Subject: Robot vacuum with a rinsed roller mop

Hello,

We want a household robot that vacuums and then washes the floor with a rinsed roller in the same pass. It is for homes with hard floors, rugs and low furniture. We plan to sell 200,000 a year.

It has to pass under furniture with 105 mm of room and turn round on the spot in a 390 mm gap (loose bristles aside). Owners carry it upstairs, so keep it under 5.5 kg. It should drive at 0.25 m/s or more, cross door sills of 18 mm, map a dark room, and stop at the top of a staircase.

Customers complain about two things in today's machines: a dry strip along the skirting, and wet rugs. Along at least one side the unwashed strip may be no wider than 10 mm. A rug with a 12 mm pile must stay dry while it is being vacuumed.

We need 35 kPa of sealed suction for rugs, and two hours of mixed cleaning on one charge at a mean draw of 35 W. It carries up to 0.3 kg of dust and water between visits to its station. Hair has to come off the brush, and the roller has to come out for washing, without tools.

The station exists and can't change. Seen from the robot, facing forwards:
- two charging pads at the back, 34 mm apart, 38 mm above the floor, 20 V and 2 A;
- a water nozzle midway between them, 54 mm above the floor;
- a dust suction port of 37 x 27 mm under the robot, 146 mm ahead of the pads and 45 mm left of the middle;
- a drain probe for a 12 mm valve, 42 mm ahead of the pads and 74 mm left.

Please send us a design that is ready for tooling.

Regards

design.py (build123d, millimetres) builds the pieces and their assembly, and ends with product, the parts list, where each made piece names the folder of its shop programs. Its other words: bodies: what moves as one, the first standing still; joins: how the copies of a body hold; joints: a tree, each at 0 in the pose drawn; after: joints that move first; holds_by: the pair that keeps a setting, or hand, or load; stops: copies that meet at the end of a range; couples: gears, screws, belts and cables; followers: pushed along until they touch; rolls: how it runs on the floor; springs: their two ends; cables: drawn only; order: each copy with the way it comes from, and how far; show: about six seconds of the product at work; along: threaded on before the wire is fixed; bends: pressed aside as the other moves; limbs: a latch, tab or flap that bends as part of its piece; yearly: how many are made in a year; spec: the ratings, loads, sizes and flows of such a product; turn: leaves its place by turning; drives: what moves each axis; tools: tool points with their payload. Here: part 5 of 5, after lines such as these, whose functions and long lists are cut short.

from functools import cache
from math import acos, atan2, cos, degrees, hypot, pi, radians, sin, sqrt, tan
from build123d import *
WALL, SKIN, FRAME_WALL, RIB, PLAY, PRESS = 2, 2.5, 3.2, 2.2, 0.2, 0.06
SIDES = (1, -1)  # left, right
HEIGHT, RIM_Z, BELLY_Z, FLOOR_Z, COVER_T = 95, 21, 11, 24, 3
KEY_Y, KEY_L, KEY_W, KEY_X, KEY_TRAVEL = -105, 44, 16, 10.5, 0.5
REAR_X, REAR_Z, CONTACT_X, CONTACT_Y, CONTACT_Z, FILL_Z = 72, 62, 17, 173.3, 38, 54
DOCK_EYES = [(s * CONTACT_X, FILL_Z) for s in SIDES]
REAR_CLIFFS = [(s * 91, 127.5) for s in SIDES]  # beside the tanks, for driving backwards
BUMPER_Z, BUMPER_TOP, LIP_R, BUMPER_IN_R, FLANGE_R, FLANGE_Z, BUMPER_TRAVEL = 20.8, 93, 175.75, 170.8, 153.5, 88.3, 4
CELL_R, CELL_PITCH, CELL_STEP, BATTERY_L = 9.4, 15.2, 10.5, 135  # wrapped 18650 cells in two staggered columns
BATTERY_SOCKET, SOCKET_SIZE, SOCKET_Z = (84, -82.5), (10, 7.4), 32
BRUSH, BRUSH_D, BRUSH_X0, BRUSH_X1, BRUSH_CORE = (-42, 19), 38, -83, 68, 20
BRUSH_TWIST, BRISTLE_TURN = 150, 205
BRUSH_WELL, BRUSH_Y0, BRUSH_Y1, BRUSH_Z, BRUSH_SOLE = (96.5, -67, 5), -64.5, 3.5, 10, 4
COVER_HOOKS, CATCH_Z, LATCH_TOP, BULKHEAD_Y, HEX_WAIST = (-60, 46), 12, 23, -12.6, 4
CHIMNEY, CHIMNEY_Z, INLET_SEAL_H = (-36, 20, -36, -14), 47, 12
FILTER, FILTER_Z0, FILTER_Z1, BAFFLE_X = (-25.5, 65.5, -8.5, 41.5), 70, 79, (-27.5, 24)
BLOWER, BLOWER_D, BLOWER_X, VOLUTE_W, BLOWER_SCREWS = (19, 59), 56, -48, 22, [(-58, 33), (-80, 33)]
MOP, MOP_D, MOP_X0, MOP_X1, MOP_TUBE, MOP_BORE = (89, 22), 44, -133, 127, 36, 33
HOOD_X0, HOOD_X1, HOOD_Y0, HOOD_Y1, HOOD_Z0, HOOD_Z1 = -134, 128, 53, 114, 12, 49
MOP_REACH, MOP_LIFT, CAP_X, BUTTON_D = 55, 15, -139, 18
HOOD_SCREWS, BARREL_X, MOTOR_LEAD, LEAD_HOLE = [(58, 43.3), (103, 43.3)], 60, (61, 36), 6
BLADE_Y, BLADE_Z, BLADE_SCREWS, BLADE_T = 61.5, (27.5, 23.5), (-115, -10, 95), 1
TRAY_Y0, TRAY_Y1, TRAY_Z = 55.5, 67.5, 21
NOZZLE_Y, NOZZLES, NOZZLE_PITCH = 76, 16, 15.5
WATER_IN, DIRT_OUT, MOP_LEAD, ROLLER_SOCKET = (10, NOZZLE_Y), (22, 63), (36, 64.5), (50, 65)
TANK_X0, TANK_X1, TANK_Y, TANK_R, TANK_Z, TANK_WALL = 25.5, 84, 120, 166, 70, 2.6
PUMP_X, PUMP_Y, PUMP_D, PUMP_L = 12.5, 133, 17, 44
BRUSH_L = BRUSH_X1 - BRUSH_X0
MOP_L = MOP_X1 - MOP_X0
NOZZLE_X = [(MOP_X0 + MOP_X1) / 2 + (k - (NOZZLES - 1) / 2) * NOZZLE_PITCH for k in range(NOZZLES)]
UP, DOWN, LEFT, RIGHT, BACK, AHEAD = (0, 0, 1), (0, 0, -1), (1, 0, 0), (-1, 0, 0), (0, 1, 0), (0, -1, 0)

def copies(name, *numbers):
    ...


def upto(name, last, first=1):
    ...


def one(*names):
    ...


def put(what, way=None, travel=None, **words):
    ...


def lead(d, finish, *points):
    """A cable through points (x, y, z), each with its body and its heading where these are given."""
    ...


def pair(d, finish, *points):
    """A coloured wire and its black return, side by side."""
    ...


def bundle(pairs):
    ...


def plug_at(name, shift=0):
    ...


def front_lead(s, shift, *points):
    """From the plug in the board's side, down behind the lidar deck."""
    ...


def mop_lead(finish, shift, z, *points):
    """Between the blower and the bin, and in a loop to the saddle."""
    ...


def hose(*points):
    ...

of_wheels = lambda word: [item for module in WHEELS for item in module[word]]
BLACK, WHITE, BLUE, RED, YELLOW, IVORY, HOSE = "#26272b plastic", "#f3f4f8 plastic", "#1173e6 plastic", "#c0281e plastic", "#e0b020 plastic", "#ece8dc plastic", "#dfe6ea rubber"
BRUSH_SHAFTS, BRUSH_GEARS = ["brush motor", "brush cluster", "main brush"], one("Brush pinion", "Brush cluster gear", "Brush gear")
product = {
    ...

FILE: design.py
    # Rails: 14.4 V, 10 A from the battery, by two contacts a pole in the floor's socket and on the board, through the 12 A fuse; 5 V, 2 A from the step-down converter, which the battery or the dock feeds;
    # 3.3 V, 0.5 A from the regulator; 20 V, 2 A from the contacts to the charger. The controller senses the dock, enables the charger, and stops it by its current or the pack's thermistor.
    # The power switch holds the main transistor on, so it cuts every drive; there is no other stop.
    # Wheel motors: a 3.6 A bridge each, with encoder and drop switch on the wheel plugs. Main brush: a bridge with a shunt that shows a jam, on two contacts a pole of the brush plug. Side brush: a bridge, on the right sensor plug.
    # Roller, slide and lift: a bridge each, with their encoders and the lift's home switch, on the mop plug; the roller's cable plugs into a socket on the saddle. Blower: 14.4 V, 6 A and a speed line to its own driver, on the blower plug.
    # Pumps: a transistor each behind a 1.5 A fuse, with the level switches and the slide's home switch, on the water plug. Dock receivers and rear cliff sensors: on the dock plug. Lidar and obstacle sensor: 5 V and a serial line each, on the left sensor plug.
    # The other cliff sensors, bumper switches, carpet sensor and wall sensor: 3.3 V and an input each, on the sensor plug of their side. Speaker: the amplifier, on its plug.
    "cables": [
        *bundle(pair(1.3, RED, plug_at(f"{side} wheel"), (s * 93, -40, 85), (s * 95, -22, 85), (s * 103, -22, 82.5), (s * 103, -38, 71, f"{side} arm")) for s, side in zip(SIDES, ("left", "right"))),
        *bundle(pair(1, YELLOW, plug_at(f"{side} wheel", s * 5), (s * 96, -46, 84), (s * 108, -38, 85), (s * 110, -24, 85), (s * 114, -17.5, 81.5)) for s, side in zip(SIDES, ("left", "right"))),
        *pair(1.6, RED, plug_at("brush"), (33, -36, 80), (34, -20, 68), (34, -27, 57), (41.5, -35, 56, "brush float", LEFT)),
        *bundle(pair(1.8, RED, plug_at("battery", k), (13 + k, -47, 78), (17 + k, -51, 69), (30, -59 + k, 66, LEFT), (70, -60 + k, 65), (83 + k, -72, 60), (BATTERY_SOCKET[0] + k, BATTERY_SOCKET[1], SOCKET_Z + 12, DOWN)) for k in (-1.5, 1.5)),
        *bundle(pair(1.8, RED, (BATTERY_L / 2 - 2, -81.5 + k, 17.6, LEFT), (77, -82 + k, 17.2), (BATTERY_SOCKET[0], BATTERY_SOCKET[1] + k, SOCKET_Z - 8, UP)) for k in (-1.5, 1.5)),
        *pair(1.6, RED, plug_at("blower"), (-19, -46, 85.5, RIGHT), (-58, -46, 85.5, RIGHT), (-75, -40, 81), (-81, -14, 80), (-82, 6, 77), (-82, 16, 73)),
        *pair(1, RED, plug_at("power switch"), (-58, -46, 82), (-72, -40, 82), (-79, -35, 85)),
        *pair(1, RED, plug_at("speaker"), (-24, -49, 87, LEFT), (30, -48, 87, LEFT), (72, -30, 78), (90, 4, 76), (92, 36, 74), (98, 45.7, 72), (135, 45.7, 66), (155, 39, 60)),

        lead(2, RED, plug_at("dock"), (68, -32, 83), (95, 10, 83), (99, 70, 81), (94, 116, 81), (62, 146, 82), (30, 155, 80), (21, 158, 62), (20, 159, 48), (23.4, 167, CONTACT_Z)),
        lead(2, "black plastic", plug_at("dock", 2.5), (71, -33, 83), (97, 10, 83), (101.5, 70, 81), (96, 117, 81), (62, 150, 82), (10, 160, 79), (-10, 160, 62), (-11, 160, 48), (-10.6, 167, CONTACT_Z)),
        *bundle(pair(1, RED, plug_at("water", shift), (60 + shift, -28, 83), (90 + shift, 6, 82), (94 + shift, 70, 81), (92 + shift, 112, 80), *points) for shift, points in (
            (-3, [(70, 123, 80), (28, 122, 78), (18, 131, 67)]), (-1, [(70, 124, 82), (10, 122, 80), (-7, 131, 67)]),
            (1, [(78, 128, 80), (70, 134, 73)]), (3, [(60, 136, 84), (0, 142, 84), (-56, 136, 82), (-70, 134, 73)]))),
        *bundle(mop_lead(finish, shift, z, *points) for finish, shift, z, points in (
            (RED, -2, 77.5, [(24, 56, 78), (60, 57, 79), (68, 62, 77), (62, 65, 70)]), (RED, 0, 80, [(24, 55.5, 80.5), (46, 57, 81), (58, 68, 81), (60, 75, 77)]),
            (RED, 2, 82.5, [(24, 55.5, 83), (46, 57, 84), (60, 82, 85), (66, 100, 84)]), (YELLOW, 4, 85, [(10, 56, 85), (15, 66, 81), (15, 79, 79), (11, 84, 75)]))),
        lead(2.6, "black rubber", (ROLLER_SOCKET[0] + 2, ROLLER_SOCKET[1], 69.7, "mop slide", RIGHT), (39.5, MOP_LEAD[1], 65, "mop slide"), (*MOP_LEAD, 47, "mop float", DOWN), (44, 60.5, 37, "mop float"), (60, 57.4, 35, "mop float", LEFT),
             (114, 57.4, 35, "mop float", LEFT), (125, *MOTOR_LEAD, "mop float", LEFT), (130, *MOTOR_LEAD, "mop float", LEFT),
             (132.1, 63.5, 34.8, "mop float"), (132.8, 68, 32.5, "mop float"), (137.8, 82, 25.5, "mop float"), (138.1, 86.5, 23.2, "mop float"), (136, *MOP, "mop float", RIGHT), (121, *MOP, "mop float", RIGHT)),
        *pair(1, YELLOW, plug_at("water", 5), (65, -28, 80), (92, 4, 78), (96, 50, 80), (97, 96, 81), (98.5, 109, 76)),
        *pair(1, YELLOW, plug_at("dock", 4), (72, -32, 85.5), (98.5, 10, 85.5), (102.5, 70, 84), (99.5, 112, 83), (96.5, 123, 78), (92.5, 127.5, 60), (*REAR_CLIFFS[0], 32)),
        *pair(1, YELLOW, plug_at("dock", -4), (64, -32, 85.5), (90, 10, 85.5), (94, 70, 84), (87, 117, 84), (60, 133.5, 82), (0, 142, 82), (-56, 139.5, 80), (-86, 134, 76), (-91, 129, 58), (*REAR_CLIFFS[1], 32)),
        *bundle(pair(1, YELLOW, plug_at("dock", shift), (68 + shift, -32, 85.5), (94 + shift, 10, 85.5), (98 + shift, 70, 84), (91 + shift, 117, 84), (60, 148 + shift, 84), (x + 10, 154, 78), (x, 158, 62), (x, 166, z, BACK)) for shift, (x, z) in zip((-2, 2), DOCK_EYES)),
        *bundle(front_lead(s, 4, (112, -84, 48), (126, -81, 39), (132, -78.5, 32)) for s in SIDES),
        *bundle(front_lead(s, 2, (92, -98, 55), (77, -104.5, 52), (74, -105, 38), (72.3, -111, 29.5), (70.5, -126, 29.5), (73, -130, 30)) for s in SIDES),
        *bundle(front_lead(s, 0, (96, -102, 56.3), (70, -124, 56.3), (54, -138, 56), (47, -145, 46), (45, -147, 32)) for s in SIDES),
        *front_lead(1, -2, (96, -104, 56.3), (72, -122, 56.3), (42, -122, 56.3), (17, -127, 53)),
        *front_lead(1, -4, (99, -106, 56.3), (74, -132, 56.3), (60, -142, 55.5), (44, -152, 50), (23, -157, 49)),
        *front_lead(-1, -2, (90, -99, 55), (75, -103, 52), (73.5, -105.5, 36), (68, -112, 30), (56, -121, 31)),
        *front_lead(-1, -4, (97, -92, 54), (88, -90, 49.5)),
        *front_lead(-1, 6, (116, -80, 53), (143, -68, 52), (150.5, -57, 52), (152.6, -50, 51), (152.6, -42, 50)),
        # Hoses: station to tank, tank to pump to nozzles; tray to dirty box, box to air pump
        hose((0, 159, FILL_Z, AHEAD), (0, 146.5, 68, UP), (-12, 147, 88), (-36, 148, 89.5), (-52, 146, 76, DOWN)),
        hose((-38, 128, TANK_Z - 4, DOWN), (-38, 128, FLOOR_Z + 4, DOWN)),
        hose((-38, 128, 76, UP), (-25, 132.5, 89.5), (-PUMP_X, PUMP_Y + 4, 72, DOWN)),
        hose((-PUMP_X, PUMP_Y - 4, 72, UP), (-24, 120, 84), (-37, 107, 83), (-36, 92, 84), (-10, 77, 84, "mop slide"), (*WATER_IN, 68, "mop slide", DOWN), (*WATER_IN, 53, "mop float", DOWN)),
        hose((*DIRT_OUT, 53, "mop float", UP), (*DIRT_OUT, 72, "mop slide", UP), (10, 72, 89, "mop slide"), (-14, 76, 89.5, "mop slide"), (-46, 94, 88), (-44, 114, 87), (-22, 122, 89, LEFT), (20, 125, 89.5, LEFT), (38, 128, 76, DOWN)),
        hose((52, 146, 76, UP), (33, 141.5, 89.5), (PUMP_X, PUMP_Y + 4, 72, DOWN)),
    ],
    "order": [
        put("Chassis-1"),
        {"group": "caster", "steps": [put("Caster fork-1"), put("Caster stem-1", DOWN, 40), put("Caster roller-1", DOWN, 30), put("Caster axle-1", LEFT, 40)]},
        put(upto("Cliff sensor", 5) + one("Wide cliff sensor"), DOWN, 20), put("@caster", DOWN, 45), put("Caster clip-1", AHEAD, 50),
        put(one("Carpet sensor", "Speaker", "Battery socket") + upto("Bumper switch", 2), UP, 70),
        put(one("Side brush motor", "Side brush shaft"), UP, 70), put(upto("Side motor screw", 2), UP, 50),
        *of_wheels("order"),
        {"group": "main brush", "steps": [put("Brush core-1"), put("Brush coupler-1", LEFT, 15), put("Brush blades-1", in_place="poured"), put("Bristle row-1", RIGHT, BRUSH_L, lead=360 / BRUSH_TWIST * (BRUSH_L - 5.8), at=[0, *BRUSH]), put("Brush spine-1", RIGHT, BRUSH_L),
                                          put(["Bearing outer ring-3", "Bearing inner ring-3"], RIGHT, 10), put("End block-1", RIGHT, 10)]},
        {"group": "brush drive", "steps": [put("Brush gear case-1"), put(["Bearing outer ring-4", "Bearing inner ring-4"], LEFT, 25), put("Gear pin-7", LEFT, 20), put(one("Brush motor", "Brush motor rotor"), RIGHT, 25),
                                           put(copies("Motor screw", 5, 6), LEFT, 20), *[put(g, LEFT, 40) for g in BRUSH_GEARS[::-1]], put("Brush gear lid-1", LEFT, 10), put(upto("Case screw", 3), LEFT, 10)]},
        {"group": "brush cover", "steps": [put("Brush cover-1"), put("Comb-1", UP, 20), put(upto("Felt pad", 3) + upto("Felt strip", 2) + one("Mouth lip"), DOWN, 5)]},
        {"group": "brush module", "steps": [put("Brush housing-1"), put("@brush drive", LEFT, 45), put(copies("Case screw", 4, 5), LEFT, 25),
                                            put("@main brush", turn={"at": [BRUSH_X1 - HEX_WAIST, *BRUSH], "axis": list(AHEAD), "angle": 10}, path=[[-9.6, 0, -1.7], [0, 0, -40]]),
                                            put("@brush cover", turn={"at": [0, BRUSH_Y0, BRUSH_Z], "axis": list(RIGHT), "angle": 3}, path=[[0, 1.3, 0], [0, 0, -25]])]},
        put("@brush module", DOWN, 75), put("Pivot plate-1", DOWN, 25), put(upto("Plate screw", 2), DOWN, 30),
        put("Slide rack-1", UP, 25), put(upto("Rack screw", 2), UP, 25),
        {"group": "slide actuator", "steps": [put(one("Mop actuator", "Mop actuator shaft")), put("Rack pinion-1", BACK, 8)]},
        {"group": "lift actuator", "steps": [put(["Mop actuator-2", "Mop actuator shaft-2"]), put("Rack pinion-2", BACK, 8)]},
        {"group": "saddle", "steps": [put("Saddle-1"), put("Lift rack-1", UP, 40), put("@lift actuator", path=[[1.7, 0, 0], [0, 0, 25]]), put(["Home switch-2", "Roller socket-1"], UP, 20),
                                      put("@slide actuator", UP, 20), put(upto("Actuator screw", 4) + ["Switch screw-4"], UP, 25), put(upto("Slide rod", 2), RIGHT, 120)]},
        put("@saddle", UP, 45), put(upto("Rod clamp", 2), UP, 20), put("Home switch-1", UP, 20), put(upto("Clamp screw", 4) + ["Switch screw-3"], UP, 20),
        {"group": "blower", "steps": [put(one("Blower", "Blower impeller")), put("Blower seal-1", LEFT, 5), put("Outlet seal-1", RIGHT, 25)]},
        put(one("Blower pad", "Port seal"), UP, 70), put("@blower", UP, 70), put(upto("Blower screw", 2), DOWN, 35),
        {"group": "duct", "steps": [put("Exhaust duct-1"), put("Muffler-1", UP, 25), put("Duct lid-1", UP, 5)]},
        put("@duct", UP, 65), put(upto("Duct screw", 2), DOWN, 70),
        {"group": "roller drive", "steps": [put("Motor mount-1"), put("Lip seal-1", RIGHT, 5), put(one("Roller motor", "Roller motor shaft"), LEFT, 85), put(upto("Sealing washer", 2), RIGHT, 20), put(upto("Barrel screw", 2), RIGHT, 20),
                                            put("Drive dog-1", RIGHT, 12), put("Motor cap-1", LEFT, 8), put(upto("Grommet", 2), LEFT, 12)]},
        {"group": "hood", "steps": [put("Mop hood-1"), put(one("Nozzle bar", "Hood beam"), DOWN, 40), put(upto("Lift post", 2), UP, 20), put("Scraper-1", DOWN, 25), put(upto("Scraper screw", 3), DOWN, 30), put("Scraper-2", DOWN, 20),
                                    put(upto("Scraper screw", 6, 4), DOWN, 25), put("@roller drive", LEFT, 85), put(upto("Hood screw", 2), LEFT, 15), put("Float spring-1", UP, 30)]},
        put("@hood", DOWN, 80), put("Hanger washer-1", UP, 25), put("Rack screw-3", UP, 25),
        {"group": "tray", "steps": [put("Drip tray-1"), put("Tray latch-1", AHEAD, 15)]},
        {"group": "idle end", "steps": [put("Idle plug-1"), put(one("Roller bearing outer ring", "Roller bearing inner ring"), RIGHT, 8)]},
        {"group": "roller", "steps": [put("Roller tube-1"), put("Drive plug-1", LEFT, 85), put("Roller bush-1", LEFT, 10), put("@idle end", RIGHT, 15), put("Roller pile-1", RIGHT, MOP_L + 5)]},
        {"group": "end cap", "steps": [put("End cap-1"), put("Cap button-1", path=[[2.7, 0, 0], [0, -9, 0], [0, -7.5, 8], [25, 0, 0]]), put("Felt strip-3", RIGHT, 5)]},
        put("@tray", turn={"at": [HOOD_X1, BLADE_Y, TRAY_Z - 1], "axis": list(AHEAD), "angle": 3}, path=[[0, 0, -0.1], [-2.5, 0, -0.05], [0, 0, -25]]), put("@roller", RIGHT, 320), put("@end cap", RIGHT, 60),
        {"group": "drain", "steps": [put("Drain valve-1"), put("Drain ring-1", UP, 15)]},
        {"group": "dirty box", "steps": [put("Dirty box-1"), put("Dirty box lid-1", UP, 10), put("Level switch-1", UP, 35), put("@drain", DOWN, 20)]},
        {"group": "clean tank", "steps": [put("Clean tank-1"), put("Clean tank lid-1", UP, 10), put(["Level switch-2", "Tank vent-1"], UP, 35)]},
        put("@dirty box", UP, 80), put("@clean tank", UP, 80), put(upto("Tank screw", 4), DOWN, 35),
        put(upto("Pump sleeve", 2), UP, 70), put(one("Air pump", "Water pump"), UP, 70),
        put(one("Lidar base", "Lidar head", "Lidar window"), UP, 45), put("Obstacle sensor-1", UP, 55), put(upto("Sensor screw", 6), UP, 70),
        put(one("Left counterweight", "Right counterweight"), UP, 55), put(upto("Weight screw", 4), UP, 60),
        put("Wall window-1", RIGHT, 20), put("Wall sensor-1", UP, 50),
        put("Lidar deck-1", UP, 45), put(upto("Deck screw", 2), DOWN, 60),
        {"group": "board", "steps": [put("Main board-1"), *[put([f"Key switch-{k}", f"Key plunger-{k}"], UP, 5) for k in (1, 2)]]},
        put("Heat spreader-1", UP, 25), put("Thermal pad-1", UP, 15), put("@board", UP, 15), put(upto("Board screw", 4), UP, 25), put("Key cap-1", UP, 10),
        {"group": "rear panel", "steps": [put("Rear panel-1"), put(upto("Charging contact", 2) + upto("Dock receiver", 2) + one("Fill valve"), BACK, 20)]},
        put("@rear panel", UP, 75), put("Inner frame-1", UP, 30),
        {"group": "shell", "steps": [put("Upper shell-1"), put(copies("Magnet", 1, 2) + one("Power switch"), UP, 15)]},
        put("@shell", UP, 80), put(upto("Shell screw", 6), DOWN, 90),
        {"group": "bumper", "steps": [put("Bumper-1"), put("Obstacle window-1", BACK, 180)]},
        put(upto("Bumper spring", 2), AHEAD, 35), put("@bumper", UP, 80), put(one("Bumper strip", "Short strip"), DOWN, 35), put(upto("Strip screw", 8), DOWN, 30),
        {"group": "battery", "steps": [put("Battery-1"), put("Battery pad-1", UP, 5)]},
        put("@battery", DOWN, 70), put("Battery plug-1", DOWN, 25), put(one("Front cover", "Rear cover"), DOWN, 25), put(upto("Cover screw", 7), DOWN, 30),
        {"group": "side brush", "steps": [put(one("Long tuft", "Short tuft")), put("Side brush-1", in_place="poured")]},
        put("@side brush", DOWN, 40),
        {"group": "filter", "steps": [put("Filter-1"), put("Filter seal-1", UP, 10)]},
        {"group": "bin lid", "steps": [put("Bin lid-1"), put("Lid seal-1", DOWN, 10)]},
        {"group": "bin", "steps": [put("Dust bin-1"), put("Port door-1", DOWN, 10), put("Door spring-1", DOWN, 10), put("Door pin-1", LEFT, 45), put("Inlet seal-1", DOWN, 35), put("Inlet flap-1", UP, 35), put("Bin roof-1", UP, 25), put("@filter", UP, 25), put("@bin lid", UP, 15)]},
        {"group": "top panel", "steps": [put("Top panel-1"), put(copies("Magnet", 3, 4), DOWN, 5)]},
        put("@bin", UP, 75), put("@top panel", UP, 10),
    ],
    "show": [
        {"move": {"keys": KEY_TRAVEL}, "seconds": 0.2},
        {"move": {"keys": 0}, "seconds": 0.2},
        {"move": {"roll": 150, "side brush": 720, "main brush": 1440, "mop roller": 540, "lidar": 1080, "blower": 2160}, "seconds": 1.5, "steady": True},
        {"move": {"roll": 300, "side brush": 1440, "main brush": 2880, "mop roller": 1080, "lidar": 2160, "blower": 4320, "mop slide": 45}, "seconds": 1.5, "steady": True},
        {"move": {"roll": 400, "side brush": 1980, "main brush": 3960, "mop roller": 1440, "lidar": 2880, "blower": 5760, "mop slide": 0}, "seconds": 1.5, "steady": True},
        {"move": {"bumper.slide": BUMPER_TRAVEL}, "seconds": 0.3},
        {"move": {"roll": 280, "side brush": 2520, "main brush": 5040, "lidar": 3600, "bumper.slide": 0, "mop lift": MOP_LIFT, "brush float": 4}, "seconds": 1.5},
    ],
    "spec": {
        "size": [None, 351, HEIGHT], "grams": 4950, "volts": 14.4, "watts": 35, "run_hours": 2,
        "flows": [
            {"of": "air", "bar": 0.1, "in": [-8, -25, CHIMNEY_Z - 4], "out": [20, 16, FILTER_Z0 - 4], "open": {"inlet flap": 50}, "bore": 10},
            {"of": "air", "bar": 0.02, "in": [BLOWER_X - 12, 42, 78], "out": [-162, 34, 50], "bore": 12},
            {"of": "water", "bar": 0.3, "in": [*WATER_IN, HOOD_Z1 + 3], "out": [NOZZLE_X[7], NOZZLE_Y, HOOD_Z1 - WALL - 3.6], "bore": 0.8},
        ],
    },
}
